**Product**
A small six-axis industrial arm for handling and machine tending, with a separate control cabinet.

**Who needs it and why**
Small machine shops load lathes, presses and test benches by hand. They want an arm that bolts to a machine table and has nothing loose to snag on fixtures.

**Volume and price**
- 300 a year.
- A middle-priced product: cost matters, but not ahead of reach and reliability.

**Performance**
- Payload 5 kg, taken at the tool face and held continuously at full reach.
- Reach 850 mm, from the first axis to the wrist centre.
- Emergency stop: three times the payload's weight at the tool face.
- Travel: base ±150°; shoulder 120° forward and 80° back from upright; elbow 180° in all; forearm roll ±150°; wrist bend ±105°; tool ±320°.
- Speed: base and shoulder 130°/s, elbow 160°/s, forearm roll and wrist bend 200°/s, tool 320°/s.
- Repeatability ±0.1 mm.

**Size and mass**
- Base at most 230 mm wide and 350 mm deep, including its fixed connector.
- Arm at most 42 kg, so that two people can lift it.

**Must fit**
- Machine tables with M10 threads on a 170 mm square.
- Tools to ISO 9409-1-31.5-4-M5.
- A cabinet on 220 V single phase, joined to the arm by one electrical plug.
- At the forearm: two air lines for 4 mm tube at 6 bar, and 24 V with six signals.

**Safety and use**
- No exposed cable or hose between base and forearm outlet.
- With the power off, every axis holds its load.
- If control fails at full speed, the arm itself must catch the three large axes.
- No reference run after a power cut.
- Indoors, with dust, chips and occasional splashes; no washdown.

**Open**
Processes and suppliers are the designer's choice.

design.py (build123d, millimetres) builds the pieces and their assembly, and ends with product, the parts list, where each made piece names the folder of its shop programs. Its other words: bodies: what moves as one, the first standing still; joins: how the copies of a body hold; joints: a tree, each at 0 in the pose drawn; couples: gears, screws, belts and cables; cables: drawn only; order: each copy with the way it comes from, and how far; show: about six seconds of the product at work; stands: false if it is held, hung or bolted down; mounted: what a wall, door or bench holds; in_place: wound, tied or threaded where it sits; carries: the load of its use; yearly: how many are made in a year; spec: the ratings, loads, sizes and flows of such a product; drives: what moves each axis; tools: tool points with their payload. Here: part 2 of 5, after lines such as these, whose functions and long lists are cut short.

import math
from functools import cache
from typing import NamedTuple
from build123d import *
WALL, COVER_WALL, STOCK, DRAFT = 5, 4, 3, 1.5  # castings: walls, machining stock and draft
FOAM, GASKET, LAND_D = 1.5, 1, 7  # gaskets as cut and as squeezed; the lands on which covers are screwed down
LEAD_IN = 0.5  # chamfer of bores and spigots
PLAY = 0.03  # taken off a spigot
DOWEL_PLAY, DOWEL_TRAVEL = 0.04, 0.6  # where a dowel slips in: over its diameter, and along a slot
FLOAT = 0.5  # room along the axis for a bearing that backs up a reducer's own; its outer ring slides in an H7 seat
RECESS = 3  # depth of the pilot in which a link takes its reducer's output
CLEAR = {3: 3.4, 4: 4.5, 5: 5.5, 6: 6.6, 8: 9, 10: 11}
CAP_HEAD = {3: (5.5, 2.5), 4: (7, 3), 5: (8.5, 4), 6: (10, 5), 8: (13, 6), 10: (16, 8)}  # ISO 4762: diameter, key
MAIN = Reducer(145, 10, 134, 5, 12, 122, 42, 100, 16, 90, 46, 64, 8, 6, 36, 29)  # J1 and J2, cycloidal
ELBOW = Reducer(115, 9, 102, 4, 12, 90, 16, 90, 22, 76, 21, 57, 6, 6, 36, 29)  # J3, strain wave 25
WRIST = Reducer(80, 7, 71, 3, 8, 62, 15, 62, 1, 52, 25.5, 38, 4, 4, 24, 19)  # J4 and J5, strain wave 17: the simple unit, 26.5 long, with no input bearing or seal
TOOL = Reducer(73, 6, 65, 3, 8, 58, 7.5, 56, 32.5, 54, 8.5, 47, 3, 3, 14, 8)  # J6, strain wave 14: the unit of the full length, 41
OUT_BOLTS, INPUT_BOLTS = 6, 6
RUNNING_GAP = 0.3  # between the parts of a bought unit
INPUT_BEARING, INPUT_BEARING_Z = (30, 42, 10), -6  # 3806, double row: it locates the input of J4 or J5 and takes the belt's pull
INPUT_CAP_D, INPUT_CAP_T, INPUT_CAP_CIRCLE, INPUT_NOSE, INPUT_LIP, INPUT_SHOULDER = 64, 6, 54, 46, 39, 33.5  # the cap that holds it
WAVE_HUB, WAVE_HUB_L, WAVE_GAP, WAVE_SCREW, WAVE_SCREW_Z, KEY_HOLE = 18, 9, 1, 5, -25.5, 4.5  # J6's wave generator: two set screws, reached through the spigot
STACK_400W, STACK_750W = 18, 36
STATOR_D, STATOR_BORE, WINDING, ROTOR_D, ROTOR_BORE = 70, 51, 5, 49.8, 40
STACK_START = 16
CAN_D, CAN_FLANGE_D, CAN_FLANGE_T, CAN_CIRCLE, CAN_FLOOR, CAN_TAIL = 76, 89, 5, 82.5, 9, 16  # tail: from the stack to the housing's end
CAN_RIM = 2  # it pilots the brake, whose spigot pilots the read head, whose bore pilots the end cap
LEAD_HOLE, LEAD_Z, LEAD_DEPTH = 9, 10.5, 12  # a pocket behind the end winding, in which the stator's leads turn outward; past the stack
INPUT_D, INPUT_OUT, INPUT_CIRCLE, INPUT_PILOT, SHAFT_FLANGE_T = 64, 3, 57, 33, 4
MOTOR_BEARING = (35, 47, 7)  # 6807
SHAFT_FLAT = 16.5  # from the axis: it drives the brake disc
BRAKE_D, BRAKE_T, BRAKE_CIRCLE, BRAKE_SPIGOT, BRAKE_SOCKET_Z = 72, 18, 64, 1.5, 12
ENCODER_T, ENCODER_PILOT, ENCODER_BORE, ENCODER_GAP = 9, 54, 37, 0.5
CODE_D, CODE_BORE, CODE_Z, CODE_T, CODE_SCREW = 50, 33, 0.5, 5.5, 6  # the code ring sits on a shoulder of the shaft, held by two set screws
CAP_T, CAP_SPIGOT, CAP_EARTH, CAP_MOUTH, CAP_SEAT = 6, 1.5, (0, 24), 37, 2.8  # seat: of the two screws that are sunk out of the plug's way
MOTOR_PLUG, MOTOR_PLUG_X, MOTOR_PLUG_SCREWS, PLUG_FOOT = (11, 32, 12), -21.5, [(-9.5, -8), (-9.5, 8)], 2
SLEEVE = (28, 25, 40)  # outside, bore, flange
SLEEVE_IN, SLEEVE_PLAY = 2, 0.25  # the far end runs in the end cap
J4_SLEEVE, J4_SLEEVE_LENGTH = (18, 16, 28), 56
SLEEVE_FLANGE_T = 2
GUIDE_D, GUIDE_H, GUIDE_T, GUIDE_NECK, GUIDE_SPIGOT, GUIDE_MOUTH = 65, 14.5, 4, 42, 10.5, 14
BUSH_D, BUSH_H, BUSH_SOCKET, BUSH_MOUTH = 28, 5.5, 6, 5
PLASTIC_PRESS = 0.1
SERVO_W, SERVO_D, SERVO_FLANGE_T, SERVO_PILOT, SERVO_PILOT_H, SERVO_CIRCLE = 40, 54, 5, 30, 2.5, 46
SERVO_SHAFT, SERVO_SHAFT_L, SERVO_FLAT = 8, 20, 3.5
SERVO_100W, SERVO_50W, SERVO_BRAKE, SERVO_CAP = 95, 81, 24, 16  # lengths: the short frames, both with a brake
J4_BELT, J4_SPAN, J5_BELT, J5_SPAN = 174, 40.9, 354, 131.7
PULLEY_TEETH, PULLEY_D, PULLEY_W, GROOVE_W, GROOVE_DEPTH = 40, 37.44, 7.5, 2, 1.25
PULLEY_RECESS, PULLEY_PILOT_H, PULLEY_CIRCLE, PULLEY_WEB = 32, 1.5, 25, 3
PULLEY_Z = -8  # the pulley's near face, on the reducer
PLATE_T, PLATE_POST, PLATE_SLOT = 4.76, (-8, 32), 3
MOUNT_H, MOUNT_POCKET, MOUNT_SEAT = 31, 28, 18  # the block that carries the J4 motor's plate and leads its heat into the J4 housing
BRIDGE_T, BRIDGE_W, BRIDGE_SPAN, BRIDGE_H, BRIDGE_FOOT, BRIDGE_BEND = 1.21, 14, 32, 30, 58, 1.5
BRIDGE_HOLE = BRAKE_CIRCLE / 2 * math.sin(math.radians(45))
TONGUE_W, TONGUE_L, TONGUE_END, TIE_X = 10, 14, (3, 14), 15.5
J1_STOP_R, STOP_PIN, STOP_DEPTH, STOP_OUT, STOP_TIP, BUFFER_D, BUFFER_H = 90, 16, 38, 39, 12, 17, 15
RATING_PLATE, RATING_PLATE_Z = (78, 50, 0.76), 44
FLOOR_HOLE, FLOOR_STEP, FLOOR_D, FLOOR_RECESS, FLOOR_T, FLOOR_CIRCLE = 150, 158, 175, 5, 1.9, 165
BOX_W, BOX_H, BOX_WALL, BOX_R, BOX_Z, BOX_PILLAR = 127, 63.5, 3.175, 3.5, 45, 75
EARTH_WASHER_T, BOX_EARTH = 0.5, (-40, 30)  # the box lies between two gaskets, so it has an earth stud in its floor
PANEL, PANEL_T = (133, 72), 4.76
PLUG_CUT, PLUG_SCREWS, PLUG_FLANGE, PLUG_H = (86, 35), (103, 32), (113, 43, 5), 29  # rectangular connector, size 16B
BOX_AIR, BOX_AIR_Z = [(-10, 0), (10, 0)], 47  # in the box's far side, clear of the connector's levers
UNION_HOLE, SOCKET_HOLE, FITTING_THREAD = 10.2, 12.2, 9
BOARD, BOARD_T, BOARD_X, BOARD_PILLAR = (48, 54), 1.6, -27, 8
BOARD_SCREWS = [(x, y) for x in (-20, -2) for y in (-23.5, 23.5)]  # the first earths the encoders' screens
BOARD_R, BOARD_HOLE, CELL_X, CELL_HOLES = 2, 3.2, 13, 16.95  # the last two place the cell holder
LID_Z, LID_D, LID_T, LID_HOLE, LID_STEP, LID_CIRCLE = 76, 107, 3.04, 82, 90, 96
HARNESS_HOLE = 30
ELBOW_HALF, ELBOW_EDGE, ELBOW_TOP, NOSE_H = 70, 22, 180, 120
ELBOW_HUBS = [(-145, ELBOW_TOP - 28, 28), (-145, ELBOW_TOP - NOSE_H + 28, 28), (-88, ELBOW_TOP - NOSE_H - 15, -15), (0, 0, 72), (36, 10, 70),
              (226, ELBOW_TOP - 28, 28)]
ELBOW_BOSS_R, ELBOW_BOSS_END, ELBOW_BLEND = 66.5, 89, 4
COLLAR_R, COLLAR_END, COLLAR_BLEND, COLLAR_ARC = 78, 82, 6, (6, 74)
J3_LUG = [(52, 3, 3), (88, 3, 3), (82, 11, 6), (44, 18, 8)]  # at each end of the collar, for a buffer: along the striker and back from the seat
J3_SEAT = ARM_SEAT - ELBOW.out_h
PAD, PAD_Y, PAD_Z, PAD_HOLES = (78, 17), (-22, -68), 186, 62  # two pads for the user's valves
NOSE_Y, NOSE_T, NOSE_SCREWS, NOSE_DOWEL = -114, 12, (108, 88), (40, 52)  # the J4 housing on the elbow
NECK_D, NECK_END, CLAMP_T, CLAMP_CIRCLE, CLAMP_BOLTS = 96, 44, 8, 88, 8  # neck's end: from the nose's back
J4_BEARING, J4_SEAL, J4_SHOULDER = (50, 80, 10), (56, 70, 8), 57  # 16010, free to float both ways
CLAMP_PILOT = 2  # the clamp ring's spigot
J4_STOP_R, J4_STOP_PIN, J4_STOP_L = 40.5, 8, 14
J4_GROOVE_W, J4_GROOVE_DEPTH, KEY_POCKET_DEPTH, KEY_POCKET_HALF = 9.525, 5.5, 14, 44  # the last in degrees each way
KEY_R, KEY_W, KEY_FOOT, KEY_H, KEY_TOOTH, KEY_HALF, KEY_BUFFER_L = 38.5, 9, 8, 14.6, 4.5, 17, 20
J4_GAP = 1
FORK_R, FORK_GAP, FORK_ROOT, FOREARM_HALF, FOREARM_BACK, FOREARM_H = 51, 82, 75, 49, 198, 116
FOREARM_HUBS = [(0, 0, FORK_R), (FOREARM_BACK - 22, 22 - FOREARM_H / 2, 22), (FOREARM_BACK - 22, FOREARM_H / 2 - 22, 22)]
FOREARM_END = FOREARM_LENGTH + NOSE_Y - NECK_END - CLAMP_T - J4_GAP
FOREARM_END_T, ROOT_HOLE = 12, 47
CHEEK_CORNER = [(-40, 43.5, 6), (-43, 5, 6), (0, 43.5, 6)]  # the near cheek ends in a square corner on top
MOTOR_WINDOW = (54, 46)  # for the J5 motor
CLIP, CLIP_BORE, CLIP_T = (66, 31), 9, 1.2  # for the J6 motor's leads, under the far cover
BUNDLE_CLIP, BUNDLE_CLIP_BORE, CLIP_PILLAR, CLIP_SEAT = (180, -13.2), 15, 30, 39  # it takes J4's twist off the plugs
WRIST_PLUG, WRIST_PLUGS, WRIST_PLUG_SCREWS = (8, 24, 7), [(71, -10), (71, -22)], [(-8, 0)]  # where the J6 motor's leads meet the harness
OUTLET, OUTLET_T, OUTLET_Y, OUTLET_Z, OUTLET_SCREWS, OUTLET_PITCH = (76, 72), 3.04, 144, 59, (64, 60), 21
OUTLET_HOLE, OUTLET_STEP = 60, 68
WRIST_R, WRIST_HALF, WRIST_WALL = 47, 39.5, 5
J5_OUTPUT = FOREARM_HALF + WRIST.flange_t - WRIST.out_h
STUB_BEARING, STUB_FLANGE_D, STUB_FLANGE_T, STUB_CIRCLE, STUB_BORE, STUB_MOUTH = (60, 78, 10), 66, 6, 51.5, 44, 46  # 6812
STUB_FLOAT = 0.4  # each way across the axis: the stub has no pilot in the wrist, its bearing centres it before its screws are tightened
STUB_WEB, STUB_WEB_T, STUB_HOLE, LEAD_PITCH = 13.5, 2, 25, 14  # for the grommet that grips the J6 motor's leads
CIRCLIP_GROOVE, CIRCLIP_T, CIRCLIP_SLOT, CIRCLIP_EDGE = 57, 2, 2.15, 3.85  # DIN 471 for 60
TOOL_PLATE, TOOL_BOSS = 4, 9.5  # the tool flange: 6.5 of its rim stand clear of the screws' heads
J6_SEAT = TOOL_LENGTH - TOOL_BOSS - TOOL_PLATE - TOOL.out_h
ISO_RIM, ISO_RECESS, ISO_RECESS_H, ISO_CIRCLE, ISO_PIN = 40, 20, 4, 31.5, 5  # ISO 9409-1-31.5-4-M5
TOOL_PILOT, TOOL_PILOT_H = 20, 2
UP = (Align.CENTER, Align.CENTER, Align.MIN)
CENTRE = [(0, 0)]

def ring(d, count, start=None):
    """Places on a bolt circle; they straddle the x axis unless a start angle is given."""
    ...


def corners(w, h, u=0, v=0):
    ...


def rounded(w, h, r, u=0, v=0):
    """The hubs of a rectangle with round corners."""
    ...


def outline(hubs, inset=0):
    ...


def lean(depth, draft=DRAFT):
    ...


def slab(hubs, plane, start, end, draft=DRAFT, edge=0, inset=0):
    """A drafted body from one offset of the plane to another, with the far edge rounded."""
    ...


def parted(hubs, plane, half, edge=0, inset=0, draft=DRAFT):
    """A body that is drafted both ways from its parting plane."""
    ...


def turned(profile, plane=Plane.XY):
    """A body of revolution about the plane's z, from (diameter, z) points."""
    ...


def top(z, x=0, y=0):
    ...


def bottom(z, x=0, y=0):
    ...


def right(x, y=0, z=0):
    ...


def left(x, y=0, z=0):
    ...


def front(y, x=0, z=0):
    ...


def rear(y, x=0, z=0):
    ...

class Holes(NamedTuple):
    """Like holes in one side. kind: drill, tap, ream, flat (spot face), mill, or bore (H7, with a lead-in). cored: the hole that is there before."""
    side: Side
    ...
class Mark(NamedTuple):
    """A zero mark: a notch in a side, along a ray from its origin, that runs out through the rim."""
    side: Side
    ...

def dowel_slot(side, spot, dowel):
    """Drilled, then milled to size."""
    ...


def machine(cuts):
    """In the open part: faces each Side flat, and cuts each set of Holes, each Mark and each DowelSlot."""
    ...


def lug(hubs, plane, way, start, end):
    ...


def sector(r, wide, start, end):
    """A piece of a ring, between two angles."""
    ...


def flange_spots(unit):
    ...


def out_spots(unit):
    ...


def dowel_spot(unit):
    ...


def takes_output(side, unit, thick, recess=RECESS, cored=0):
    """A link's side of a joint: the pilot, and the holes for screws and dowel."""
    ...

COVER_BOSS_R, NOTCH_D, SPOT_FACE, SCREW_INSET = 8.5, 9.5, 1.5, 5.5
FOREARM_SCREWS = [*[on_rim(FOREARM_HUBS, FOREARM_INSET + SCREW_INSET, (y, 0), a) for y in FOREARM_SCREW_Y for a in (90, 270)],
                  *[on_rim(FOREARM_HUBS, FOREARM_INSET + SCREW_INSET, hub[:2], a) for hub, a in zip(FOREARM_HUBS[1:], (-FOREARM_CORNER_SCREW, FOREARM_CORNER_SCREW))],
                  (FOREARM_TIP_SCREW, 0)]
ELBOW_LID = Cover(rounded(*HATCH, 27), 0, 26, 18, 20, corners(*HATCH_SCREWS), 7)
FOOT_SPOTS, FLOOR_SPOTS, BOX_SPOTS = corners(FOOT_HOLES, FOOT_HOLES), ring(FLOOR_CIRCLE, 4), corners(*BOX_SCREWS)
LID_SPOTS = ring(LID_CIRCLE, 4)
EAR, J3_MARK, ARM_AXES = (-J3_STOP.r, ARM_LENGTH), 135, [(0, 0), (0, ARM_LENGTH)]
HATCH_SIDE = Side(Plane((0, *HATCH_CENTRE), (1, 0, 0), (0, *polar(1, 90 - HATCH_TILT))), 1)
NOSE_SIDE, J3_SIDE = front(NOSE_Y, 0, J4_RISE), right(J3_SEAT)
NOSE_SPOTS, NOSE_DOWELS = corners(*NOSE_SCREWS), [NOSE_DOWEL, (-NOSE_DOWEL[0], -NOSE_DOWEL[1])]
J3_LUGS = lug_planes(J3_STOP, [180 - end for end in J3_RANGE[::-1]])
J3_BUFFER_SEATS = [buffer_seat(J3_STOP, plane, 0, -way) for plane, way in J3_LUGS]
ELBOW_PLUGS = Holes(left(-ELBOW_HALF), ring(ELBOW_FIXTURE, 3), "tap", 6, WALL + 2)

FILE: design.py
ELBOW_CUTS = [
    right(ELBOW_BOSS_END),
    Mark(right(ELBOW_BOSS_END), J3_MARK, ELBOW_BOSS_R - 1),
    Holes(right(ELBOW_BOSS_END), CENTRE, "mill", ELBOW.flange_d + 2, ELBOW_BOSS_END - J3_SEAT, ELBOW.spigot_d - 8),
    Holes(J3_SIDE, CENTRE, "bore", ELBOW.spigot_d, 12, ELBOW.spigot_d - 8),
    Holes(J3_SIDE, flange_spots(ELBOW), "tap", ELBOW.bolt, 11),
    NOSE_SIDE,
    Holes(NOSE_SIDE, NOSE_SPOTS, "tap", 6, 13),
    Holes(NOSE_SIDE, NOSE_DOWELS, "ream", 4, 4.5),
    top(PAD_Z),
    Holes(top(PAD_Z), [(way * PAD_HOLES / 2, y) for y in PAD_Y for way in (1, -1)], "tap", 5, 6),
    HATCH_SIDE,
    Holes(HATCH_SIDE, ELBOW_LID.screws, "tap", 4, 9.5),
    *[Holes(seat.out(0.5), CENTRE, "tap", 5, 10) for seat in J3_BUFFER_SEATS],
    ELBOW_PLUGS,
]


def elbow_ends():
    """What lies beyond the two openings and their stock, with draft."""
    with BuildPart() as ends:
        for side in (NOSE_SIDE, HATCH_SIDE):
            with BuildSketch(Plane(side.plane.origin, side.plane.x_dir, -side.plane.y_dir).offset(-150)) as wedge:
                Polygon((-100, 1.5), (0, 1.5 + lean(100)), (100, 1.5), (100, 200), (-100, 200), align=None)
            extrude(wedge.sketch, 300, -side.plane.y_dir)
    return ends.part


def elbow_skin():
    with BuildPart() as skin:
        add(parted(ELBOW_HUBS, Plane.YZ, ELBOW_HALF, ELBOW_EDGE))
        add(slab([(0, 0, ELBOW_BOSS_R)], Plane.YZ, ELBOW_HALF - ELBOW_EDGE - 2, ELBOW_BOSS_END + STOCK))
        fillet(skin.edges(Select.NEW), ELBOW_BLEND)
        add(elbow_ends(), mode=Mode.SUBTRACT)
        with BuildSketch(Plane.XY) as collar:
            Polygon((ELBOW_HALF - 14, 0), (COLLAR_END, 0), (COLLAR_END, COLLAR_R - 2), (ELBOW_HALF, COLLAR_R), (ELBOW_HALF - 2, COLLAR_R + 8),
                    (ELBOW_HALF - 14, COLLAR_R + 9), align=None)
            fillet([v for v in collar.vertices() if COLLAR_R - 3 < v.Y < COLLAR_R + 1], COLLAR_BLEND)
        revolve(collar.sketch.rotate(Axis.X, COLLAR_ARC[0]), Axis.X, COLLAR_ARC[1] - COLLAR_ARC[0])
        add([lug(J3_LUG, plane, way, ELBOW_HALF - ELBOW_EDGE + 4, ELBOW_BOSS_END) for plane, way in J3_LUGS])
        for y in PAD_Y:
            add(parted(rounded(PAD[1], 24, 5, y, PAD_Z + 2 - 12), Plane.YZ, PAD[0] / 2, 3.5))
    return skin.part


def elbow_core():
    # The hollow and the opening for J3
    with BuildPart() as core:
        add(parted(ELBOW_HUBS, Plane.YZ, ELBOW_HALF - WALL, ELBOW_EDGE - WALL, WALL))
        add(slab([(0, 0, ELBOW.spigot_d / 2 - STOCK)], Plane.YZ, 50, J3_SEAT + STOCK + 1, 0))
        add(slab([(0, 0, ELBOW.flange_d / 2 - 1.5)], Plane.YZ, J3_SEAT + STOCK, ELBOW_BOSS_END + 25, 2))
    return core.part


def elbow_room():
    with BuildPart() as room:
        add(elbow_core())
        # Screw bosses in the corners
        for side, spots, r, reach in ((NOSE_SIDE, NOSE_SPOTS, 7.5, 1.2), (NOSE_SIDE, NOSE_DOWELS, 6, 1.15), (HATCH_SIDE, ELBOW_LID.screws, 6.5, 1.2)):
            add([slab([(u, v, r), (u * reach, v * reach, r)], side.plane, 2, -2 * r - 2, 0) for u, v in spots], mode=Mode.SUBTRACT)
    return room.part


def make_elbow_housing():
    with BuildPart() as elbow:
        add(elbow_skin())
        add(elbow_room(), mode=Mode.SUBTRACT)
        machine(ELBOW_CUTS)
    return elbow.part


# ================================================================ J4 housing: its back on z = 0, the neck along z
CLAMP_Z = NECK_END - CLAMP_PILOT
J4_BEARING_Z = CLAMP_Z - FLOAT - J4_BEARING[2]
J4_FLOOR = J4_BEARING_Z - FLOAT
SERVO_CORNER = SERVO_CIRCLE / 2 * math.cos(math.radians(45))
MOUNT_SCREWS = [(SERVO_CORNER, way * SERVO_CORNER) for way in (1, -1)]  # from the J4 motor's axis
NOSE_SEAT, NOSE_GREASE = 5, front(-NECK_D / 2 - 1, 0, 22)
NOSE_CUTS = [
    top(NECK_END),
    Holes(top(NECK_END), CENTRE, "bore", J4_BEARING[1], NECK_END - J4_FLOOR, WRIST.body_d - 8),
    Holes(top(J4_FLOOR), CENTRE, "mill", J4_BEARING[1] - 8, J4_FLOOR - NOSE_T, WRIST.body_d - 8),
    Holes(top(NOSE_T), CENTRE, "bore", WRIST.body_d, NOSE_T + STOCK + 1, WRIST.body_d - 8),
    Holes(top(NECK_END), ring(CLAMP_CIRCLE, CLAMP_BOLTS), "tap", 3, 7),
    Holes(top(NOSE_T + 1), NOSE_SPOTS, "flat", 11, NOSE_T + 1 - NOSE_SEAT),
    Holes(top(NOSE_SEAT), NOSE_SPOTS, "drill", CLEAR[6], NOSE_SEAT + STOCK + 0.5),
    bottom(0),
    Holes(bottom(0), flange_spots(WRIST), "tap", WRIST.bolt, 7),
    Holes(bottom(0), [(-J4_SPAN - u, v) for u, v in MOUNT_SCREWS], "tap", 4, 8.2),
    Holes(bottom(0), NOSE_DOWELS[:1], "ream", 4, 4.5),
    *dowel_slot(bottom(0), NOSE_DOWELS[1], 4),
    Holes(NOSE_GREASE, CENTRE, "tap", 6, 15.5),  # grease plug
]


def nose_skin():
    with BuildPart() as skin:
        add(slab(rounded(2 * ELBOW_HALF, NOSE_H, ELBOW_EDGE + 1), Plane.XY, -STOCK, NOSE_T, 2, 3))
        add(slab([(0, 0, NECK_D / 2)], Plane.XY, NOSE_T - 1, NECK_END + STOCK, inset=-lean(NECK_END - NOSE_T)))
        fillet(skin.edges().filter_by(GeomType.CIRCLE).filter_by_position(Axis.Z, NOSE_T - 0.1, NOSE_T + 0.1).sort_by(SortBy.RADIUS)[-1], 3)
    return skin.part


def nose_room():
    low, high = WRIST.body_d - 2 * STOCK, J4_BEARING[1] - 8 - STOCK
    return turned([(0, -STOCK - 15), (low - 1.5, -STOCK - 15), (low, -STOCK), (low, NOSE_T + STOCK), (high, NOSE_T + STOCK), (high, NECK_END + STOCK),
                   (high - 1.5, NECK_END + STOCK + 15), (0, NECK_END + STOCK + 15)])


def make_j4_housing():
    with BuildPart() as nose:
        add(nose_skin())
        add(nose_room(), mode=Mode.SUBTRACT)
        machine(NOSE_CUTS)
    return nose.part


# ================================================================ forearm
J4_SPOTS = ring(WRIST.out_circle, OUT_BOLTS, 60)  # the first takes the dowel
J5_POSTS = [(J5_SPAN + PLATE_POST[0], way * PLATE_POST[1]) for way in (1, -1)]
CHEEK_T = FOREARM_HALF - FORK_GAP / 2
OUTLET_SIDE, CLIP_SIDE = top(OUTLET_Z, 0, OUTLET_Y), left(CLIP_SEAT, *BUNDLE_CLIP)
WRIST_PLUG_SPOTS = [(y, z - way * WRIST_PLUG_SCREWS[0][0]) for (y, z), way in zip(WRIST_PLUGS, (1, -1))]
J5_SEAT = Holes(right(FOREARM_HALF), CENTRE, "bore", WRIST.body_d, CHEEK_T + 1)  # finished in line with the stub bearing's seat, in one set-up
FOREARM_CUTS = [
    right(FOREARM_HALF),
    J5_SEAT,
    Holes(right(FOREARM_HALF), flange_spots(WRIST), "tap", WRIST.bolt, CHEEK_T + 1.5),
    Holes(right(FOREARM_HALF), FOREARM_SCREWS + J5_POSTS, "tap", 4, CHEEK_T + 2),
    Holes(right(FOREARM_HALF), [BUNDLE_CLIP], "tap", 4, FOREARM_HALF - CLIP_SEAT + 3),
    left(-FOREARM_HALF),
    Holes(left(-FOREARM_HALF), CENTRE, "bore", STUB_BEARING[1], CHEEK_T + 1),
    Holes(left(-FOREARM_HALF), FOREARM_SCREWS, "tap", 4, CHEEK_T + 2),
    Holes(left(-FOREARM_HALF), [CLIP, *WRIST_PLUG_SPOTS], "tap", 3, CHEEK_T + 2),
    Holes(CLIP_SIDE.out(SPOT_FACE), CENTRE, "flat", 9, SPOT_FACE),
    OUTLET_SIDE,
    Mark(top(FORK_R - 1), 0, FORK_GAP / 2),
    Holes(OUTLET_SIDE, CENTRE, "mill", OUTLET_HOLE, 13),
    Holes(OUTLET_SIDE, CENTRE, "mill", OUTLET_STEP, GASKET, OUTLET_HOLE),
    Holes(OUTLET_SIDE, corners(*OUTLET_SCREWS), "tap", 3, 12),
    rear(FOREARM_END),
    Mark(rear(FOREARM_END), 90, NECK_D / 2 + 2.5),
    Holes(rear(FOREARM_END), CENTRE, "bore", J4_BEARING[0], RECESS),
    Holes(rear(FOREARM_END - RECESS), CENTRE, "drill", 20, FOREARM_END_T + STOCK),
    Holes(rear(FOREARM_END - RECESS), J4_SPOTS[1:], "drill", CLEAR[4], FOREARM_END_T + STOCK),
    Holes(rear(FOREARM_END - RECESS), J4_SPOTS[:1], "ream", 4, 4.5),
    Holes(front(FORK_ROOT), CENTRE, "flat", ROOT_HOLE, FOREARM_END - RECESS - FOREARM_END_T - FORK_ROOT, ROOT_HOLE - 6),
]


def forearm_skin():
    with BuildPart() as skin:
        add(parted(FOREARM_HUBS, Plane.YZ, FOREARM_HALF + STOCK))
        add(slab(CHEEK_CORNER, Plane.YZ, FORK_GAP / 2, FOREARM_HALF + STOCK))
        add(slab([(0, 0, NECK_D / 2)], Plane.XZ, 20 - FOREARM_BACK, -FOREARM_END - STOCK, 0))
        add(parted(rounded(OUTLET[1] + 4, 20, 3, OUTLET_Y, OUTLET_Z + STOCK - 10), Plane.YZ, OUTLET[0] / 2 + 2, 1.5))
    return skin.part


def fork_core():
    with BuildPart() as core:
        with BuildSketch():
            add(outline(rounded(FORK_GAP, FORK_ROOT + FORK_R + 25, 6, 0, (FORK_ROOT - FORK_R - 25) / 2)))
        extrude(amount=FOREARM_H / 2 + 20, both=True)
    return core.part


def forearm_core():
    # The fork, and the motor room with its windows
    length = FOREARM_BACK - FORK_ROOT - 2 * WALL
    hollow = [(u, v + math.copysign(rise, v), r) for (u, v, r), rise in zip(rounded(length, 2 * (FORK_R - WALL + 2), 17, FORK_ROOT + WALL + length / 2),
        (3, 0, 0, 3))]
    with BuildPart() as core:
        add(slab(hollow, Plane.YZ, 0, FORK_GAP / 2, edge=3))
        add(slab(hollow, Plane.YZ, 0, -FORK_GAP / 2 + 1, edge=3))
        add(slab(hollow, Plane.YZ, 0, -FOREARM_HALF - 22, inset=7))
        add(slab(rounded(*MOTOR_WINDOW, 6, J5_SPAN - 4), Plane.YZ, FORK_GAP / 2 - 1, FOREARM_HALF + 22, inset=-0.5))
        add(slab([(0, 0, NECK_D / 2 - WALL - 3)], Plane.XZ, 15 - FOREARM_BACK, FOREARM_END_T + RECESS + 2 - FOREARM_END, 3, 3))
        add(slab([(0, 0, ROOT_HOLE / 2 - STOCK)], Plane.XZ, -FORK_ROOT - WALL - 1, -FORK_ROOT + 1, 0))
        add(slab([(*BUNDLE_CLIP, 6)], Plane.YZ, FORK_GAP / 2 + 1, CLIP_SEAT - SPOT_FACE, 3), mode=Mode.SUBTRACT)
        add(fork_core())
    return core.part


def key_pocket():
    """For the J4 stop's key and buffers, at the forearm's top."""
    with BuildSketch(rear(FOREARM_END).plane) as pocket:
        with BuildLine(mode=Mode.PRIVATE) as middle:
            CenterArc((0, 0), KEY_R, 90 - KEY_POCKET_HALF, 2 * KEY_POCKET_HALF)
        SlotArc(middle.edge(), J4_GROOVE_W)
    return pocket.sketch


def make_forearm():
    with BuildPart() as forearm:
        add(forearm_skin())
        add(forearm_core(), mode=Mode.SUBTRACT)
        machine(FOREARM_CUTS)
        add(rear(FOREARM_END).at()[0] * tube(2 * J4_STOP_R + J4_GROOVE_W, 2 * J4_STOP_R - J4_GROOVE_W, -J4_GROOVE_DEPTH, 0), mode=Mode.SUBTRACT)
        extrude(key_pocket(), KEY_POCKET_DEPTH, (0, -1, 0), mode=Mode.SUBTRACT)
    return forearm.part


def key_section():
    return sector(KEY_R, KEY_W, 90 - KEY_HALF, 90 + KEY_HALF)


def make_j4_stop_key():
    """Its foot slides in the forearm's pocket; its tooth stands in the pin's way, just under the clamp ring."""
    with BuildPart() as key:
        with BuildSketch(Plane.XZ):
            Rectangle(KEY_R, KEY_FOOT, align=(Align.CENTER, Align.MIN))
            Rectangle(KEY_TOOTH, KEY_H, align=(Align.CENTER, Align.MIN))
        extrude(amount=KEY_R + KEY_W, both=True)
        extrude(key_section(), KEY_H, (0, 0, 1), mode=Mode.INTERSECT)
    return key.part


# ================================================================ wrist
STUB_SEAT, J6_SIDE = STUB_FLANGE_T - WRIST_HALF, front(-J6_SEAT)
STUB_SPOTS = ring(STUB_CIRCLE, 4)
WRIST_CUTS = [
    right(WRIST_HALF),
    Mark(right(WRIST_HALF), 90, WRIST_R - 1),
    *takes_output(right(WRIST_HALF), WRIST, WRIST_WALL, WRIST_HALF - J5_OUTPUT),
    left(-WRIST_HALF),
    Holes(left(-WRIST_HALF), CENTRE, "mill", STUB_FLANGE_D + 2 * STUB_FLOAT, STUB_FLANGE_T, STUB_MOUTH - 8),
    Holes(left(STUB_SEAT), CENTRE, "flat", STUB_MOUTH, J5_OUTPUT - WRIST_WALL - STUB_SEAT, STUB_MOUTH - 6),
    Holes(left(STUB_SEAT), STUB_SPOTS, "tap", 3, 8),
    J6_SIDE,
    Mark(J6_SIDE, 180, TOOL.flange_d / 2),
    Holes(J6_SIDE, CENTRE, "bore", TOOL.spigot_d, TOOL.depth + SERVO_BRAKE + 1, TOOL.spigot_d - 8),  # it also clears the motor's flange
    Holes(J6_SIDE, flange_spots(TOOL), "tap", TOOL.bolt, 7.5),
]


def wrist_skin():
    with BuildPart() as skin:
        add(parted([(0, 0, WRIST_R)], Plane.YZ, WRIST_HALF + STOCK))
        add(slab([(0, 0, TOOL.flange_d / 2)], Plane.XZ, 0, J6_SEAT + STOCK, 0))
    return skin.part


def wrist_core():
    # The room for the J6 motor
    with BuildPart() as core:
        add(slab([(0, 0, WRIST_R - WALL)], Plane.YZ, 0, J5_OUTPUT - WRIST_WALL - 2, edge=3))
        add(slab([(0, 0, WRIST_R - WALL)], Plane.YZ, 0, STUB_SEAT + 6, edge=3))
        add(slab([(0, 0, STUB_MOUTH / 2 - 2)], Plane.YZ, STUB_SEAT + 7, -WRIST_HALF - 22))
        add(slab([(0, 0, TOOL.spigot_d / 2 - STOCK)], Plane.XZ, 20, J6_SEAT + 25, 0))
    return core.part


def make_wrist():
    with BuildPart() as wrist:
        add(wrist_skin())
        add(wrist_core(), mode=Mode.SUBTRACT)
        machine(WRIST_CUTS)
    return wrist.part


# ================================================================ turned pieces
def make_round(profiles, cuts=()):
    outside, inside = profiles
    with BuildPart() as piece:
        add(turned(outside + inside[::-1]))
        machine(cuts)
    return piece.part


def can_length(stack):
    return STACK_START + stack + CAN_TAIL


def drive_length(stack):
    return can_length(stack) + BRAKE_T + ENCODER_T


def can_profiles(stack):
    end, stop, seat = can_length(stack), STACK_START + stack, STATOR_D + 0.05
    od, width, floor = MOTOR_BEARING[1] + 0.01, MOTOR_BEARING[2] + FLOAT, end - CAN_FLOOR
    return ([(CAN_FLANGE_D - 1, 0), (CAN_FLANGE_D, 0.5), (CAN_FLANGE_D, CAN_FLANGE_T - 0.5), (CAN_FLANGE_D - 1, CAN_FLANGE_T), (CAN_D, CAN_FLANGE_T),
             (CAN_D, end + CAN_RIM - 0.5), (CAN_D - 1, end + CAN_RIM)],
            [(seat + 1, 0), (seat, LEAD_IN), (seat, stop), (STATOR_D - 2, stop), (STATOR_D - 2, floor), (od + 1, floor), (od, floor + LEAD_IN),
             (od, floor + width), (od - 4, floor + width), (od - 4, end), (BRAKE_D, end), (BRAKE_D, end + CAN_RIM - LEAD_IN), (BRAKE_D + 1, end + CAN_RIM)])


def lead_side(stack):
    return right(CAN_D / 2, 0, STACK_START + stack + LEAD_Z)


def can_cuts(stack):
    return [Holes(bottom(0), ring(CAN_CIRCLE, 4), "drill", CLEAR[3], CAN_FLANGE_T + 0.5),
            Holes(top(can_length(stack)), ring(BRAKE_CIRCLE, 4), "tap", 3, CAN_FLOOR + 1.2),
            Holes(lead_side(stack), CENTRE, "flat", LEAD_HOLE, LEAD_DEPTH)]


def make_motor_housing_400_w():
    return make_round(can_profiles(STACK_400W), can_cuts(STACK_400W))


def make_motor_housing_750_w():
    return make_round(can_profiles(STACK_750W), can_cuts(STACK_750W))

def shaft_profiles(stack):
    d, _, width = MOTOR_BEARING
    seat, step, back = can_length(stack) - CAN_FLOOR, can_length(stack) + BRAKE_T + CODE_Z, INPUT_OUT + SHAFT_FLANGE_T
    pilot, rotor, stop, code, end = INPUT_PILOT - PLAY, ROTOR_BORE - 0.04, STACK_START - 2, CODE_BORE - PLAY, step + CODE_T + LEAD_IN
    return ([(pilot - 1, INPUT_OUT - 1.8), (pilot, INPUT_OUT - 1.3), (pilot, INPUT_OUT), (INPUT_D - 1, INPUT_OUT), (INPUT_D, INPUT_OUT + 0.5),
             (INPUT_D, back - 0.5), (INPUT_D - 1, back), (ROTOR_BORE + 5, back), (ROTOR_BORE + 5, stop),
             (rotor, stop), (rotor, seat - LEAD_IN), (rotor - 1, seat), (d + 0.01, seat), (d + 0.01, seat + width), (d - 0.05, seat + width + 0.5),
             (d - 0.05, step), (code, step), (code, end - LEAD_IN), (code - 1, end)],
            [(MAIN.bore, INPUT_OUT - 1.8), (MAIN.bore, end - LEAD_IN), (MAIN.bore + 1, end)])


SHAFT_CUTS = [Holes(bottom(INPUT_OUT), ring(INPUT_CIRCLE, INPUT_BOLTS), "drill", CLEAR[3], SHAFT_FLANGE_T + 0.5)]


def flat_start(stack):
    return can_length(stack) - 0.5


def make_rotor_shaft(stack):
    with BuildPart() as shaft:
        add(make_round(shaft_profiles(stack), SHAFT_CUTS))
        with Locations((SHAFT_FLAT, 0, flat_start(stack))):
            Box(4, 20, BRAKE_T + ENCODER_T, align=(Align.MIN, Align.CENTER, Align.MIN), mode=Mode.SUBTRACT)
    return shaft.part


def make_rotor_shaft_400_w():
    return make_rotor_shaft(STACK_400W)


def make_rotor_shaft_750_w():
    return make_rotor_shaft(STACK_750W)


CAP_BORE, CAP_PILOT = SLEEVE[0] + SLEEVE_PLAY, ENCODER_BORE - PLAY
CAP_PROFILES = ([(CAP_PILOT - 1, -CAP_SPIGOT), (CAP_PILOT, LEAD_IN - CAP_SPIGOT), (CAP_PILOT, 0), (BRAKE_D - 1, 0), (BRAKE_D, 0.5), (BRAKE_D, CAP_T - 0.5),
                 (BRAKE_D - 1, CAP_T)],
                [(CAP_BORE + 1, -CAP_SPIGOT), (CAP_BORE, LEAD_IN - CAP_SPIGOT), (CAP_BORE, SLEEVE_IN), (CAP_MOUTH, CAP_T)])  # the mouth stands clear of the harness's bend
MOTOR_PLUG_SPOTS = [(MOTOR_PLUG_X + u, v) for u, v in MOTOR_PLUG_SCREWS]
BRIDGE_SCREWS, SUNK_SCREWS = [[(u, v) for u, v in ring(BRAKE_CIRCLE, 4) if way * u > 0] for way in (1, -1)]
CAP_CUTS = [Holes(top(CAP_T), SUNK_SCREWS, "flat", 6, CAP_T - CAP_SEAT), Holes(top(CAP_T), ring(BRAKE_CIRCLE, 4), "drill", CLEAR[3], CAP_T + 0.5),
            Holes(top(CAP_T), MOTOR_PLUG_SPOTS, "tap", 3, CAP_T + 1), Holes(top(CAP_T), [CAP_EARTH], "tap", 4, CAP_T + 1.5)]


def make_end_cap():
    return make_round(CAP_PROFILES, CAP_CUTS)


def sleeve_profiles(sizes, length):
    d, bore, flange = sizes
    return ([(d - 0.6, -length), (d, 0.3 - length), (d, -SLEEVE_FLANGE_T), (flange, -SLEEVE_FLANGE_T), (flange, 0)],
            [(bore + 0.6, -length), (bore, 0.3 - length), (bore, -1), (bore + 2, 0)])


SLEEVES = {**{axis: (SLEEVE, unit.out_h + unit.depth + drive_length(stack) + SLEEVE_IN)
              for axis, unit, stack in (("J1", MAIN, STACK_400W), ("J2", MAIN, STACK_750W), ("J3", ELBOW, STACK_400W))}, "J4": (J4_SLEEVE, J4_SLEEVE_LENGTH)}


def make_j1_sleeve():
    return make_round(sleeve_profiles(*SLEEVES["J1"]))


def make_j2_sleeve():
    return make_round(sleeve_profiles(*SLEEVES["J2"]))


def make_j3_sleeve():
    return make_round(sleeve_profiles(*SLEEVES["J3"]))


def make_j4_sleeve():
    return make_round(sleeve_profiles(*SLEEVES["J4"]))


GUIDE_FIT, GUIDE_BRIM = HARNESS_HOLE + PLASTIC_PRESS, GUIDE_H - GUIDE_T
GUIDE_PROFILES = ([(GUIDE_FIT - 1, -GUIDE_SPIGOT), (GUIDE_FIT, LEAD_IN - GUIDE_SPIGOT), (GUIDE_FIT, 0), (GUIDE_NECK, 0), (GUIDE_NECK, GUIDE_BRIM),
                   (GUIDE_D, GUIDE_BRIM), (GUIDE_D, GUIDE_H - 2), (GUIDE_D - 4, GUIDE_H)],
                  [(SLEEVE[1] + 2, -GUIDE_SPIGOT), (SLEEVE[1], 1 - GUIDE_SPIGOT), (SLEEVE[1], GUIDE_H)])
BUSH_FIT = J4_SLEEVE[0] - PLASTIC_PRESS
BUSH_PROFILES = ([(BUSH_D - 1, -BUSH_SOCKET), (BUSH_D, 0.5 - BUSH_SOCKET), (BUSH_D, BUSH_H - 0.5), (BUSH_D - 1, BUSH_H)],
                 [(BUSH_FIT + 1, -BUSH_SOCKET), (BUSH_FIT, LEAD_IN - BUSH_SOCKET), (BUSH_FIT, 0), (J4_SLEEVE[1], 0), (J4_SLEEVE[1], BUSH_H)])


def make_trumpet(profiles, mouth):
    with BuildPart() as trumpet:
        add(make_round(profiles))
        fillet(trumpet.faces().sort_by(Axis.Z)[-1].inner_wires()[0].edges(), mouth)
    return trumpet.part


def make_cable_guide():
    return make_trumpet(GUIDE_PROFILES, GUIDE_MOUTH)


def make_sleeve_bush():
    return make_trumpet(BUSH_PROFILES, BUSH_MOUTH)


# The input cap lies in its reducer's coordinates
INPUT_BACK, INPUT_STOP = -WRIST.depth - INPUT_CAP_T, INPUT_BEARING_Z + INPUT_BEARING[2]
INPUT_SEAT, INPUT_CAP_SEAT, INPUT_CAP_SPOTS = INPUT_BEARING[1] + 0.01, -WRIST.depth - CAP_SEAT, ring(INPUT_CAP_CIRCLE, 4)
INPUT_CAP_PROFILES = ([(INPUT_CAP_D - 1, INPUT_BACK), (INPUT_CAP_D, INPUT_BACK + 0.5), (INPUT_CAP_D, -WRIST.depth), (INPUT_NOSE - PLAY, -WRIST.depth),
                       (INPUT_NOSE - PLAY, INPUT_STOP - 1), (INPUT_NOSE - PLAY - 1, INPUT_STOP - 0.5)],
                      [(INPUT_LIP, INPUT_BACK), (INPUT_LIP, INPUT_BEARING_Z), (INPUT_SEAT, INPUT_BEARING_Z), (INPUT_SEAT, INPUT_STOP - 1),
                       (INPUT_SEAT + 1, INPUT_STOP - 0.5)])
INPUT_CAP_CUTS = [Holes(bottom(INPUT_BACK), INPUT_CAP_SPOTS, "flat", 6, INPUT_CAP_T - CAP_SEAT),
                  Holes(bottom(INPUT_CAP_SEAT), INPUT_CAP_SPOTS, "drill", CLEAR[3], CAP_SEAT + 0.5)]


def make_input_cap():
    return make_round(INPUT_CAP_PROFILES, INPUT_CAP_CUTS)


J4_OUTPUT = WRIST.out_h - WRIST.flange_t  # in the J4 housing
J4_SHAFT_L, J4_SHAFT_SEAT, J4_SHAFT_BORE = NECK_END + CLAMP_T + J4_GAP + RECESS - J4_OUTPUT, WRIST_WALL, 20
J4_SHAFT_STEP, J4_JOURNAL = J4_BEARING_Z - J4_OUTPUT, J4_BEARING[0] + 0.01  # k5: the bearing and the seal ring are pressed on
J4_SHAFT_PROFILES = (
    [(J4_SHOULDER - 1, -2), (J4_SHOULDER, -1.5), (J4_SHOULDER, J4_SHAFT_STEP), (J4_JOURNAL, J4_SHAFT_STEP), (J4_JOURNAL, J4_SHAFT_L - RECESS - 1),
     (J4_BEARING[0] - PLAY, J4_SHAFT_L - RECESS - 0.5), (J4_BEARING[0] - PLAY, J4_SHAFT_L - LEAD_IN), (J4_BEARING[0] - PLAY - 1, J4_SHAFT_L)],
    [(WRIST.out_d + 1, -2), (WRIST.out_d, -1.5), (WRIST.out_d, 0), (J4_SHAFT_BORE, 0), (J4_SHAFT_BORE, J4_SHAFT_L - 1), (J4_SHAFT_BORE + 2, J4_SHAFT_L)])
J4_SHAFT_CUTS = [
    Holes(top(J4_SHAFT_L), out_spots(WRIST), "flat", 7.5, J4_SHAFT_L - J4_SHAFT_SEAT),
    Holes(top(J4_SHAFT_L), J4_SPOTS[1:], "tap", 4, 9.5),
    Holes(top(J4_SHAFT_L), J4_SPOTS[:1], "ream", 4, 4.5),
    Holes(bottom(0), out_spots(WRIST), "drill", CLEAR[4], J4_SHAFT_SEAT + 0.5),
    *dowel_slot(bottom(0), *dowel_spot(WRIST), WRIST.dowel),
]


def make_j4_shaft():
    return make_round(J4_SHAFT_PROFILES, J4_SHAFT_CUTS)


CLAMP_L = CLAMP_PILOT + CLAMP_T
SEAL_RING_L, SEAL_RING_BORE = CLAMP_L + J4_GAP, J4_BEARING[0] - 0.02
SEAL_RING_PROFILES = ([(J4_SEAL[0] - 1, 0), (J4_SEAL[0], 0.5), (J4_SEAL[0], SEAL_RING_L - 0.5), (J4_SEAL[0] - 1, SEAL_RING_L)],
                      [(SEAL_RING_BORE + 1, 0), (SEAL_RING_BORE, LEAD_IN), (SEAL_RING_BORE, SEAL_RING_L)])


def make_seal_ring():
    return make_round(SEAL_RING_PROFILES)


CLAMP_SEAT, CLAMP_SPIGOT, J4_STOP = CLAMP_L - 3.5, J4_BEARING[1] - PLAY, [(0, -J4_STOP_R)]
CLAMP_PROFILES = ([(CLAMP_SPIGOT - 1, 0), (CLAMP_SPIGOT, LEAD_IN), (CLAMP_SPIGOT, CLAMP_PILOT), (NECK_D - 1, CLAMP_PILOT), (NECK_D, CLAMP_PILOT + 0.5),
                   (NECK_D, CLAMP_L - 0.5), (NECK_D - 1, CLAMP_L)],
                  [(J4_SEAL[1] - 3, 0), (J4_SEAL[1] - 3, CLAMP_L - J4_SEAL[2]), (J4_SEAL[1], CLAMP_L - J4_SEAL[2]), (J4_SEAL[1], CLAMP_L - LEAD_IN),
                   (J4_SEAL[1] + 1, CLAMP_L)])
CLAMP_CUTS = [Holes(top(CLAMP_L), ring(CLAMP_CIRCLE, CLAMP_BOLTS), "flat", 6, CLAMP_L - CLAMP_SEAT),
              Holes(top(CLAMP_SEAT), ring(CLAMP_CIRCLE, CLAMP_BOLTS), "drill", CLEAR[3], CLAMP_SEAT - CLAMP_PILOT + 0.5),
              Holes(top(CLAMP_L), J4_STOP, "ream", J4_STOP_PIN, CLAMP_L + 1), Mark(top(CLAMP_L), 90, NECK_D / 2)]


def make_clamp_ring():
    return make_round(CLAMP_PROFILES, CLAMP_CUTS)


STUB_STOP = STUB_FLANGE_T + FORK_GAP / 2 - WRIST_HALF
STUB_GROOVE = STUB_STOP + STUB_BEARING[2]
STUB_L, STUB_JOURNAL = STUB_GROOVE + CIRCLIP_SLOT + CIRCLIP_EDGE, STUB_BEARING[0] + 0.01
STUB_PROFILES = (
    [(STUB_FLANGE_D - 1, 0), (STUB_FLANGE_D, LEAD_IN), (STUB_FLANGE_D, STUB_FLANGE_T), (STUB_BEARING[0] + 4, STUB_FLANGE_T), (STUB_BEARING[0] + 4, STUB_STOP),
     (STUB_JOURNAL, STUB_STOP), (STUB_JOURNAL, STUB_L - LEAD_IN), (STUB_JOURNAL - 1, STUB_L)],
    [(STUB_BORE + 1, 0), (STUB_BORE, LEAD_IN), (STUB_BORE, STUB_WEB), (STUB_HOLE, STUB_WEB), (STUB_HOLE, STUB_WEB + STUB_WEB_T), (STUB_BORE, STUB_WEB + STUB_WEB_T),
     (STUB_BORE, STUB_L - 1), (STUB_BORE + 2, STUB_L)])
STUB_CUTS = [Holes(top(STUB_L), STUB_SPOTS, "drill", 3 + 2 * STUB_FLOAT, STUB_L + 0.5),  # the screws pass inside the bearing, so stub and bearing come out as one,
             Holes(top(STUB_L), ring(STUB_CIRCLE, 2, 0), "tap", 3, 8)]  # drawn by two more in these threads


def make_stub():
    with BuildPart() as stub:
        add(make_round(STUB_PROFILES, STUB_CUTS))
        add(tube(STUB_BEARING[0] + 2, CIRCLIP_GROOVE, STUB_GROOVE, STUB_GROOVE + CIRCLIP_SLOT), mode=Mode.SUBTRACT)
    return stub.part


TOOL_FACE = TOOL_PLATE + TOOL_BOSS
TOOL_FLANGE_PROFILES = (
    [(TOOL_PILOT - PLAY - 1, 0.2 - TOOL_PILOT_H), (TOOL_PILOT - PLAY, 0.7 - TOOL_PILOT_H), (TOOL_PILOT - PLAY, 0), (TOOL.out_d - 1, 0), (TOOL.out_d, 0.5),
     (TOOL.out_d, TOOL_PLATE - 0.5), (TOOL.out_d - 1, TOOL_PLATE),
     (ISO_RIM - 0.02, TOOL_PLATE), (ISO_RIM - 0.02, TOOL_FACE - LEAD_IN), (ISO_RIM - 1.02, TOOL_FACE)],
    [(0, 0.2 - TOOL_PILOT_H), (0, TOOL_FACE - ISO_RECESS_H), (ISO_RECESS, TOOL_FACE - ISO_RECESS_H), (ISO_RECESS, TOOL_FACE - LEAD_IN), (ISO_RECESS + 1, TOOL_FACE)])
TOOL_FLANGE_CUTS = [  # ISO 9409-1-31.5-4-M5
    Holes(top(TOOL_FACE), ring(ISO_CIRCLE, 4), "tap", 5, TOOL_FACE + 2),
    Holes(top(TOOL_FACE), [(0, ISO_CIRCLE / 2)], "ream", ISO_PIN, 6),
    Holes(top(TOOL_PLATE), out_spots(TOOL), "drill", CLEAR[3], TOOL_PLATE + 0.5),
    Holes(top(TOOL_PLATE), dowel_spot(TOOL), "ream", TOOL.dowel, TOOL_PLATE + 0.5),
    Mark(top(TOOL_PLATE), 180, TOOL.out_d / 2),
]


def make_tool_flange():
    return make_round(TOOL_FLANGE_PROFILES, TOOL_FLANGE_CUTS)


PIN_SHANK, PIN_STEP = STOP_PIN - PLAY, STOP_OUT - BUFFER_H
STOP_PIN_PROFILES = ([(PIN_SHANK - 1, -STOP_DEPTH), (PIN_SHANK, LEAD_IN - STOP_DEPTH), (PIN_SHANK, PIN_STEP), (STOP_TIP, PIN_STEP), (STOP_TIP, STOP_OUT - LEAD_IN),
                      (STOP_TIP - 1, STOP_OUT)], [(0, -STOP_DEPTH), (0, STOP_OUT)])


def make_stop_pin():
    return make_round(STOP_PIN_PROFILES)


PULLEY_SEAT, PULLEY_BOSS, PULLEY_PILOT = PULLEY_PILOT_H + PULLEY_WEB, PULLEY_Z - INPUT_BEARING_Z, INPUT_BEARING[0]  # the boss shuts the bearing's inner ring in
PULLEY_PROFILES = ([(INPUT_SHOULDER, PULLEY_BOSS), (INPUT_SHOULDER, 0), (PULLEY_D, 0), (PULLEY_D, PULLEY_W)],
                   [(PULLEY_PILOT + 0.6, PULLEY_BOSS), (PULLEY_PILOT, PULLEY_BOSS + 0.3), (PULLEY_PILOT, PULLEY_PILOT_H), (WRIST.bore, PULLEY_PILOT_H),
                    (WRIST.bore, PULLEY_SEAT), (PULLEY_RECESS, PULLEY_SEAT), (PULLEY_RECESS, PULLEY_W)])
PULLEY_CUTS = [Holes(top(PULLEY_SEAT), ring(PULLEY_CIRCLE, INPUT_BOLTS), "drill", CLEAR[3], PULLEY_WEB + 0.5)]


def pulley_grooves(d, teeth):
    with BuildSketch() as grooves:
        with PolarLocations(d / 2 - GROOVE_DEPTH + GROOVE_W, teeth, 180 / teeth):
            SlotOverall(2 * GROOVE_W, GROOVE_W)
    return grooves.sketch


def make_reducer_pulley():
    with BuildPart() as pulley:
        add(make_round(PULLEY_PROFILES, PULLEY_CUTS))
        extrude(pulley_grooves(PULLEY_D, PULLEY_TEETH), PULLEY_W, mode=Mode.SUBTRACT)
    return pulley.part


# ================================================================ sheet and tube
def make_plate(hubs, thick, holes):
    """A flat plate; holes: (spots, diameter)."""
    with BuildPart() as plate:
        with BuildSketch():
            add(outline(hubs))
            for spots, d in holes:
                with Locations(spots):
                    Circle(d / 2, mode=Mode.SUBTRACT)
        extrude(amount=thick)
    return plate.part


def make_shoulder_lid():
    return make_plate([(0, 0, LID_D / 2)], LID_T, [(LID_SPOTS, CLEAR[4])])


def make_bottom_plate():
    return make_plate([(0, 0, FLOOR_D / 2)], FLOOR_T, [(FLOOR_SPOTS, CLEAR[4])])


def make_rating_plate():
    return make_plate(rounded(*RATING_PLATE[:2], 3), RATING_PLATE[2], [])


OUTLET_AIR, OUTLET_SOCKET = [(-OUTLET_PITCH, 3), (0, 3)], [(OUTLET_PITCH, 0)]


def make_outlet_plate():
    return make_plate(rounded(*OUTLET, 5), OUTLET_T, [(corners(*OUTLET_SCREWS), CLEAR[3]), (OUTLET_AIR, UNION_HOLE), (OUTLET_SOCKET, SOCKET_HOLE)])


PLUG_SPOTS = corners(*PLUG_SCREWS)
PANEL_TAPS = [(PLUG_SPOTS, 4)]


def make_connector_plate():
    with BuildPart() as panel:
        add(make_plate(rounded(*PANEL, 4), PANEL_T, [(BOX_SPOTS, CLEAR[4]), *PANEL_TAPS]))
        extrude(outline(rounded(*PLUG_CUT, 2)), PANEL_T, (0, 0, 1), mode=Mode.SUBTRACT)
    return panel.part


PLATE_TAPS = [(ring(SERVO_CIRCLE, 2, 45), 4)]
PLATE_POSTS = [(PLATE_POST[0], way * PLATE_POST[1]) for way in (1, -1)]


def make_motor_plate():
    reach = SERVO_CORNER
    hubs = [(reach, reach, 5), (*PLATE_POSTS[0], 8), (-reach, reach, 5.5), (-reach, -reach, 5.5), (*PLATE_POSTS[1], 8), (reach, -reach, 5)]
    with BuildPart() as plate:
        add(make_plate(hubs, PLATE_T, [(CENTRE, SERVO_PILOT + 0.3), *PLATE_TAPS]))
        with BuildSketch():
            with Locations(PLATE_POSTS):
                SlotCenterToCenter(PLATE_SLOT, 4.8)  # the belt is tensioned by sliding the plate
        extrude(amount=PLATE_T, mode=Mode.SUBTRACT)
    return plate.part


# The motor block is open toward the reducer, for the belt; the wells of its own screws also take the tip of the motor's screw
MOUNT_HALF = [(*MOUNT_SCREWS[0], 5.5), (*PLATE_POSTS[0], 4.8), (2, MOUNT_POCKET / 2 + 2.5, 2)]
MOUNT_HUBS = [*MOUNT_HALF, (0, 0, -MOUNT_POCKET / 2), *[(u, -v, r) for u, v, r in MOUNT_HALF[::-1]]]
MOUNT_CUTS = [top(MOUNT_H), Holes(top(MOUNT_H), MOUNT_SCREWS, "flat", CAP_HEAD[4][0] + 1, MOUNT_H - MOUNT_SEAT),
              Holes(top(MOUNT_SEAT), MOUNT_SCREWS, "drill", CLEAR[4], MOUNT_SEAT + 0.5), Holes(top(MOUNT_H), PLATE_POSTS, "tap", 4, 9.5), bottom(0)]


def make_motor_block():
    with BuildPart() as block:
        extrude(outline(MOUNT_HUBS), MOUNT_H + 1, (0, 0, 1))
        machine(MOUNT_CUTS)
    return block.part


BRIDGE_SPOTS = [(0, BRIDGE_HOLE), (0, -BRIDGE_HOLE)]


def make_cable_bridge():
    t, r, side = BRIDGE_T, BRIDGE_BEND, BRIDGE_SPAN / 2
    with BuildPart() as bridge:
        with BuildSketch(Plane.YZ) as hat:
            Rectangle(BRIDGE_FOOT, t, align=(Align.CENTER, Align.MIN))
            Rectangle(BRIDGE_SPAN + 2 * t, BRIDGE_H + t, align=(Align.CENTER, Align.MIN))
            Rectangle(BRIDGE_SPAN, BRIDGE_H, align=(Align.CENTER, Align.MIN), mode=Mode.SUBTRACT)
            for radius, bends in ((r, ((side, BRIDGE_H), (side + t, t))), (r + t, ((side + t, BRIDGE_H + t), (side, 0)))):
                fillet([v for v in hat.vertices() if any(math.dist((abs(v.X), v.Y), at) < 0.01 for at in bends)], radius)
        extrude(amount=BRIDGE_W / 2, both=True)
        with BuildSketch(Plane.XY.offset(BRIDGE_H)):  # tongue for the tie, with a wider end
            with Locations((BRIDGE_W / 2, 0)):
                Rectangle(TONGUE_L, TONGUE_W, align=(Align.MIN, Align.CENTER))
            with Locations((BRIDGE_W / 2 + TONGUE_L, 0)):
                Rectangle(*TONGUE_END, align=(Align.MAX, Align.CENTER))
        extrude(amount=t)
        with Locations(BRIDGE_SPOTS):
            Cylinder(CLEAR[3] / 2, t, align=UP, mode=Mode.SUBTRACT)
    return bridge.part


BOX_LENGTH = BOX_PILLAR - 2 * GASKET
BOX_FLOOR, BOX_SIDE = front(-BOX_H / 2, *BOX_EARTH), right(BOX_W / 2, 0, BOX_AIR_Z)
BOX_CUTS = [Holes(BOX_FLOOR, CENTRE, "drill", CLEAR[4], BOX_WALL + 1), Holes(BOX_SIDE, BOX_AIR, "drill", UNION_HOLE, BOX_WALL + 1)]


def make_connector_box():
    with BuildPart() as box:
        with BuildSketch():
            RectangleRounded(BOX_W, BOX_H, BOX_R)
            RectangleRounded(BOX_W - 2 * BOX_WALL, BOX_H - 2 * BOX_WALL, BOX_R - BOX_WALL, mode=Mode.SUBTRACT)
        extrude(amount=BOX_LENGTH)
        machine(BOX_CUTS)
    return box.part


def make_battery_board():
    return make_plate(rounded(*BOARD, BOARD_R), BOARD_T, [(BOARD_SCREWS + [(CELL_X, way * CELL_HOLES / 2) for way in (1, -1)], BOARD_HOLE)])


# ================================================================ bought units
# Each is drawn by its outside and its mounting faces, without the teeth, balls, springs and contacts in it
def tube(d, bore, start, end):
    return turned([(bore, start), (d, start), (d, end), (bore, end)])


def pockets(side, spots, d, depth):
    """In the open part: plain holes."""
    add([place * Solid.make_cylinder(d / 2, depth, Plane((0, 0, -depth))) for place in side.at(spots)], mode=Mode.SUBTRACT)


def flatted(d, flat, start, end):
    """A shaft with one flat."""
    with BuildPart() as shaft:
        with Locations((0, 0, start)):
            Cylinder(d / 2, end - start, align=UP)
        split(bisect_by=Plane.YZ.offset(flat), keep=Keep.BOTTOM)
    return shaft.part


def out_thread(unit):
    return min(2.5 * unit.out_bolt, unit.out_h - 1.5)


def out_start(unit):
    return INPUT_STOP + 3.5 if unit == WRIST else 1.5


def back_holes(unit):
    """Tapped holes in the reducer's back for its motor or input cap: spots, thread, depth."""
    return {WRIST: (INPUT_CAP_SPOTS, 3, 7), TOOL: (ring(SERVO_CIRCLE, 2, 45), 4, 7)}.get(unit, (ring(CAN_CIRCLE, 4), 3, 7))


def input_holes(unit):
    """Tapped holes in the input's end: its z, spots, depth."""
    if unit == WRIST:
        return PULLEY_Z - PULLEY_PILOT_H, ring(PULLEY_CIRCLE, INPUT_BOLTS), 6
    return -unit.depth - INPUT_OUT, ring(INPUT_CIRCLE, INPUT_BOLTS), 7


def wave_sides(d):
    """Where the set screws of J6's wave generator pass a diameter; the first bears on the shaft's flat."""
    return [left(-d / 2, 0, WAVE_SCREW_Z), front(-d / 2, 0, WAVE_SCREW_Z)]


def make_reducer_housing(unit):
    spigot, body, gap, back, floor = unit.spigot_d - PLAY, unit.body_d - PLAY, 2 * RUNNING_GAP, -unit.depth, out_start(unit) - RUNNING_GAP
    pilot = back + SERVO_PILOT_H + 0.2
    inside = {WRIST: [(INPUT_LIP, floor), (INPUT_LIP, INPUT_STOP), (INPUT_NOSE, INPUT_STOP), (INPUT_NOSE, back)],
              TOOL: [(WAVE_HUB + 2 * WAVE_GAP, floor), (WAVE_HUB + 2 * WAVE_GAP, pilot), (SERVO_PILOT, pilot), (SERVO_PILOT, back)]}.get(
        unit, [(unit.shaft_d + gap, floor), (unit.shaft_d + gap, back + 5.3), (INPUT_D + gap, back + 5.3), (INPUT_D + gap, back - 2), (STATOR_D, back - 2),
               (STATOR_D, back)])
    with BuildPart() as housing:
        add(turned([(spigot - 1.6, back), (spigot, back + 0.8), (spigot, 0), (unit.flange_d, 0), (unit.flange_d, unit.flange_t - 0.5),
                    (unit.flange_d - 1, unit.flange_t), (body, unit.flange_t), (body, unit.body_h - 0.8),
                    (body - 1.6, unit.body_h), (unit.out_d + gap, unit.body_h), (unit.out_d + gap, floor), *inside]))
        pockets(top(unit.flange_t), flange_spots(unit), CLEAR[unit.bolt], unit.flange_t)
        pockets(bottom(back), *back_holes(unit))
        if unit == TOOL:
            for side in wave_sides(unit.spigot_d):  # the wrist's bore shuts them
                pockets(side, CENTRE, KEY_HOLE, (unit.spigot_d - WAVE_HUB) / 2)
    return housing.part


def make_reducer_output(unit):
    d = unit.out_d - PLAY
    recess = {WRIST: J4_SLEEVE[2] + 0.05, TOOL: TOOL_PILOT}.get(unit, SLEEVE[2] + 0.2)
    bore, floor = unit.shaft_d + 2 * RUNNING_GAP, unit.out_h - SLEEVE_FLANGE_T
    with BuildPart() as output:
        middle = [(0, floor), (0, floor - 2), (bore, floor - 2)] if unit == TOOL else [(bore, floor)]
        add(turned([(bore, out_start(unit)), (d, out_start(unit)), (d, unit.out_h - LEAD_IN), (d - 1, unit.out_h), (recess, unit.out_h), (recess, floor), *middle]))
        pockets(top(unit.out_h), out_spots(unit), unit.out_bolt, out_thread(unit))
        slips = unit != WRIST  # no anvil reaches a closed unit's output, so its dowel is fast in the link
        pockets(top(unit.out_h), dowel_spot(unit), unit.dowel + DOWEL_PLAY * slips, unit.dowel + 0.5 * slips)
    return output.part


def make_reducer_input(unit):
    tip = unit.out_h - SLEEVE_FLANGE_T - 1
    end, spots, depth = input_holes(unit)
    with BuildPart() as shaft:
        add(tube(unit.shaft_d, unit.bore, end, tip))
        if unit == WRIST:
            pilot, journal = PULLEY_PILOT - PLAY, INPUT_BEARING[0] + 0.01
            add(turned([(unit.bore, end), (pilot - 0.6, end), (pilot, end + 0.3), (pilot, INPUT_BEARING_Z), (journal, INPUT_BEARING_Z), (journal, INPUT_STOP),
                        (INPUT_SHOULDER, INPUT_STOP), (INPUT_SHOULDER, INPUT_STOP + 2), (unit.bore, INPUT_STOP + 2)]))
        else:
            add(tube(INPUT_D, unit.bore, end, end + depth + 1))
            pockets(bottom(end), CENTRE, INPUT_PILOT, 2)
        pockets(bottom(end), spots, 3, depth)
    return shaft.part


def make_wave_generator():
    """The input of the J6 reducer. Fast on the motor's shaft, it is located by the motor's bearings."""
    start, tip = SERVO_PILOT_H + WAVE_GAP - TOOL.depth, TOOL.out_h - SLEEVE_FLANGE_T - 2 - WAVE_GAP
    with BuildPart() as hub:
        add(turned([(0, start), (WAVE_HUB, start), (WAVE_HUB, start + WAVE_HUB_L), (TOOL.shaft_d, start + WAVE_HUB_L), (TOOL.shaft_d, tip), (0, tip)]))
        add(flatted(SERVO_SHAFT, SERVO_FLAT, start, SERVO_SHAFT_L + WAVE_GAP - TOOL.depth), rotation=(0, 0, 180), mode=Mode.SUBTRACT)
        for side in wave_sides(WAVE_HUB):
            pockets(side, CENTRE, 3, WAVE_HUB / 2)
    return hub.part


def make_stator(stack):
    with BuildPart() as stator:
        add(tube(STATOR_D, STATOR_BORE, STACK_START, STACK_START + stack))
        with Locations((0, 0, STACK_START)):
            with PolarLocations(STATOR_BORE / 2, 18):
                Box(2.4, 1.2, stack, align=UP, mode=Mode.SUBTRACT)  # slot mouths
    return stator.part


def make_windings(stack):
    outer, inner = STATOR_D - 4, STATOR_BORE + 2.6
    with BuildPart() as windings:
        for z, way in ((STACK_START, -1), (STACK_START + stack, 1)):
            add(turned([(inner, z), (outer, z), (outer, z + way * (WINDING - 1.5)), (outer - 3, z + way * WINDING), (inner + 3, z + way * WINDING),
                        (inner, z + way * (WINDING - 1.5))]))
    return windings.part


def make_rotor(stack):
    with BuildPart() as rotor:
        add(tube(ROTOR_D, ROTOR_BORE, STACK_START - 2, STACK_START + stack + 2))
        with Locations((0, 0, STACK_START - 2)):
            with PolarLocations(ROTOR_D / 2, 20):
                Box(5, 0.5, stack + 4, align=UP, mode=Mode.SUBTRACT)  # between the magnets
    return rotor.part
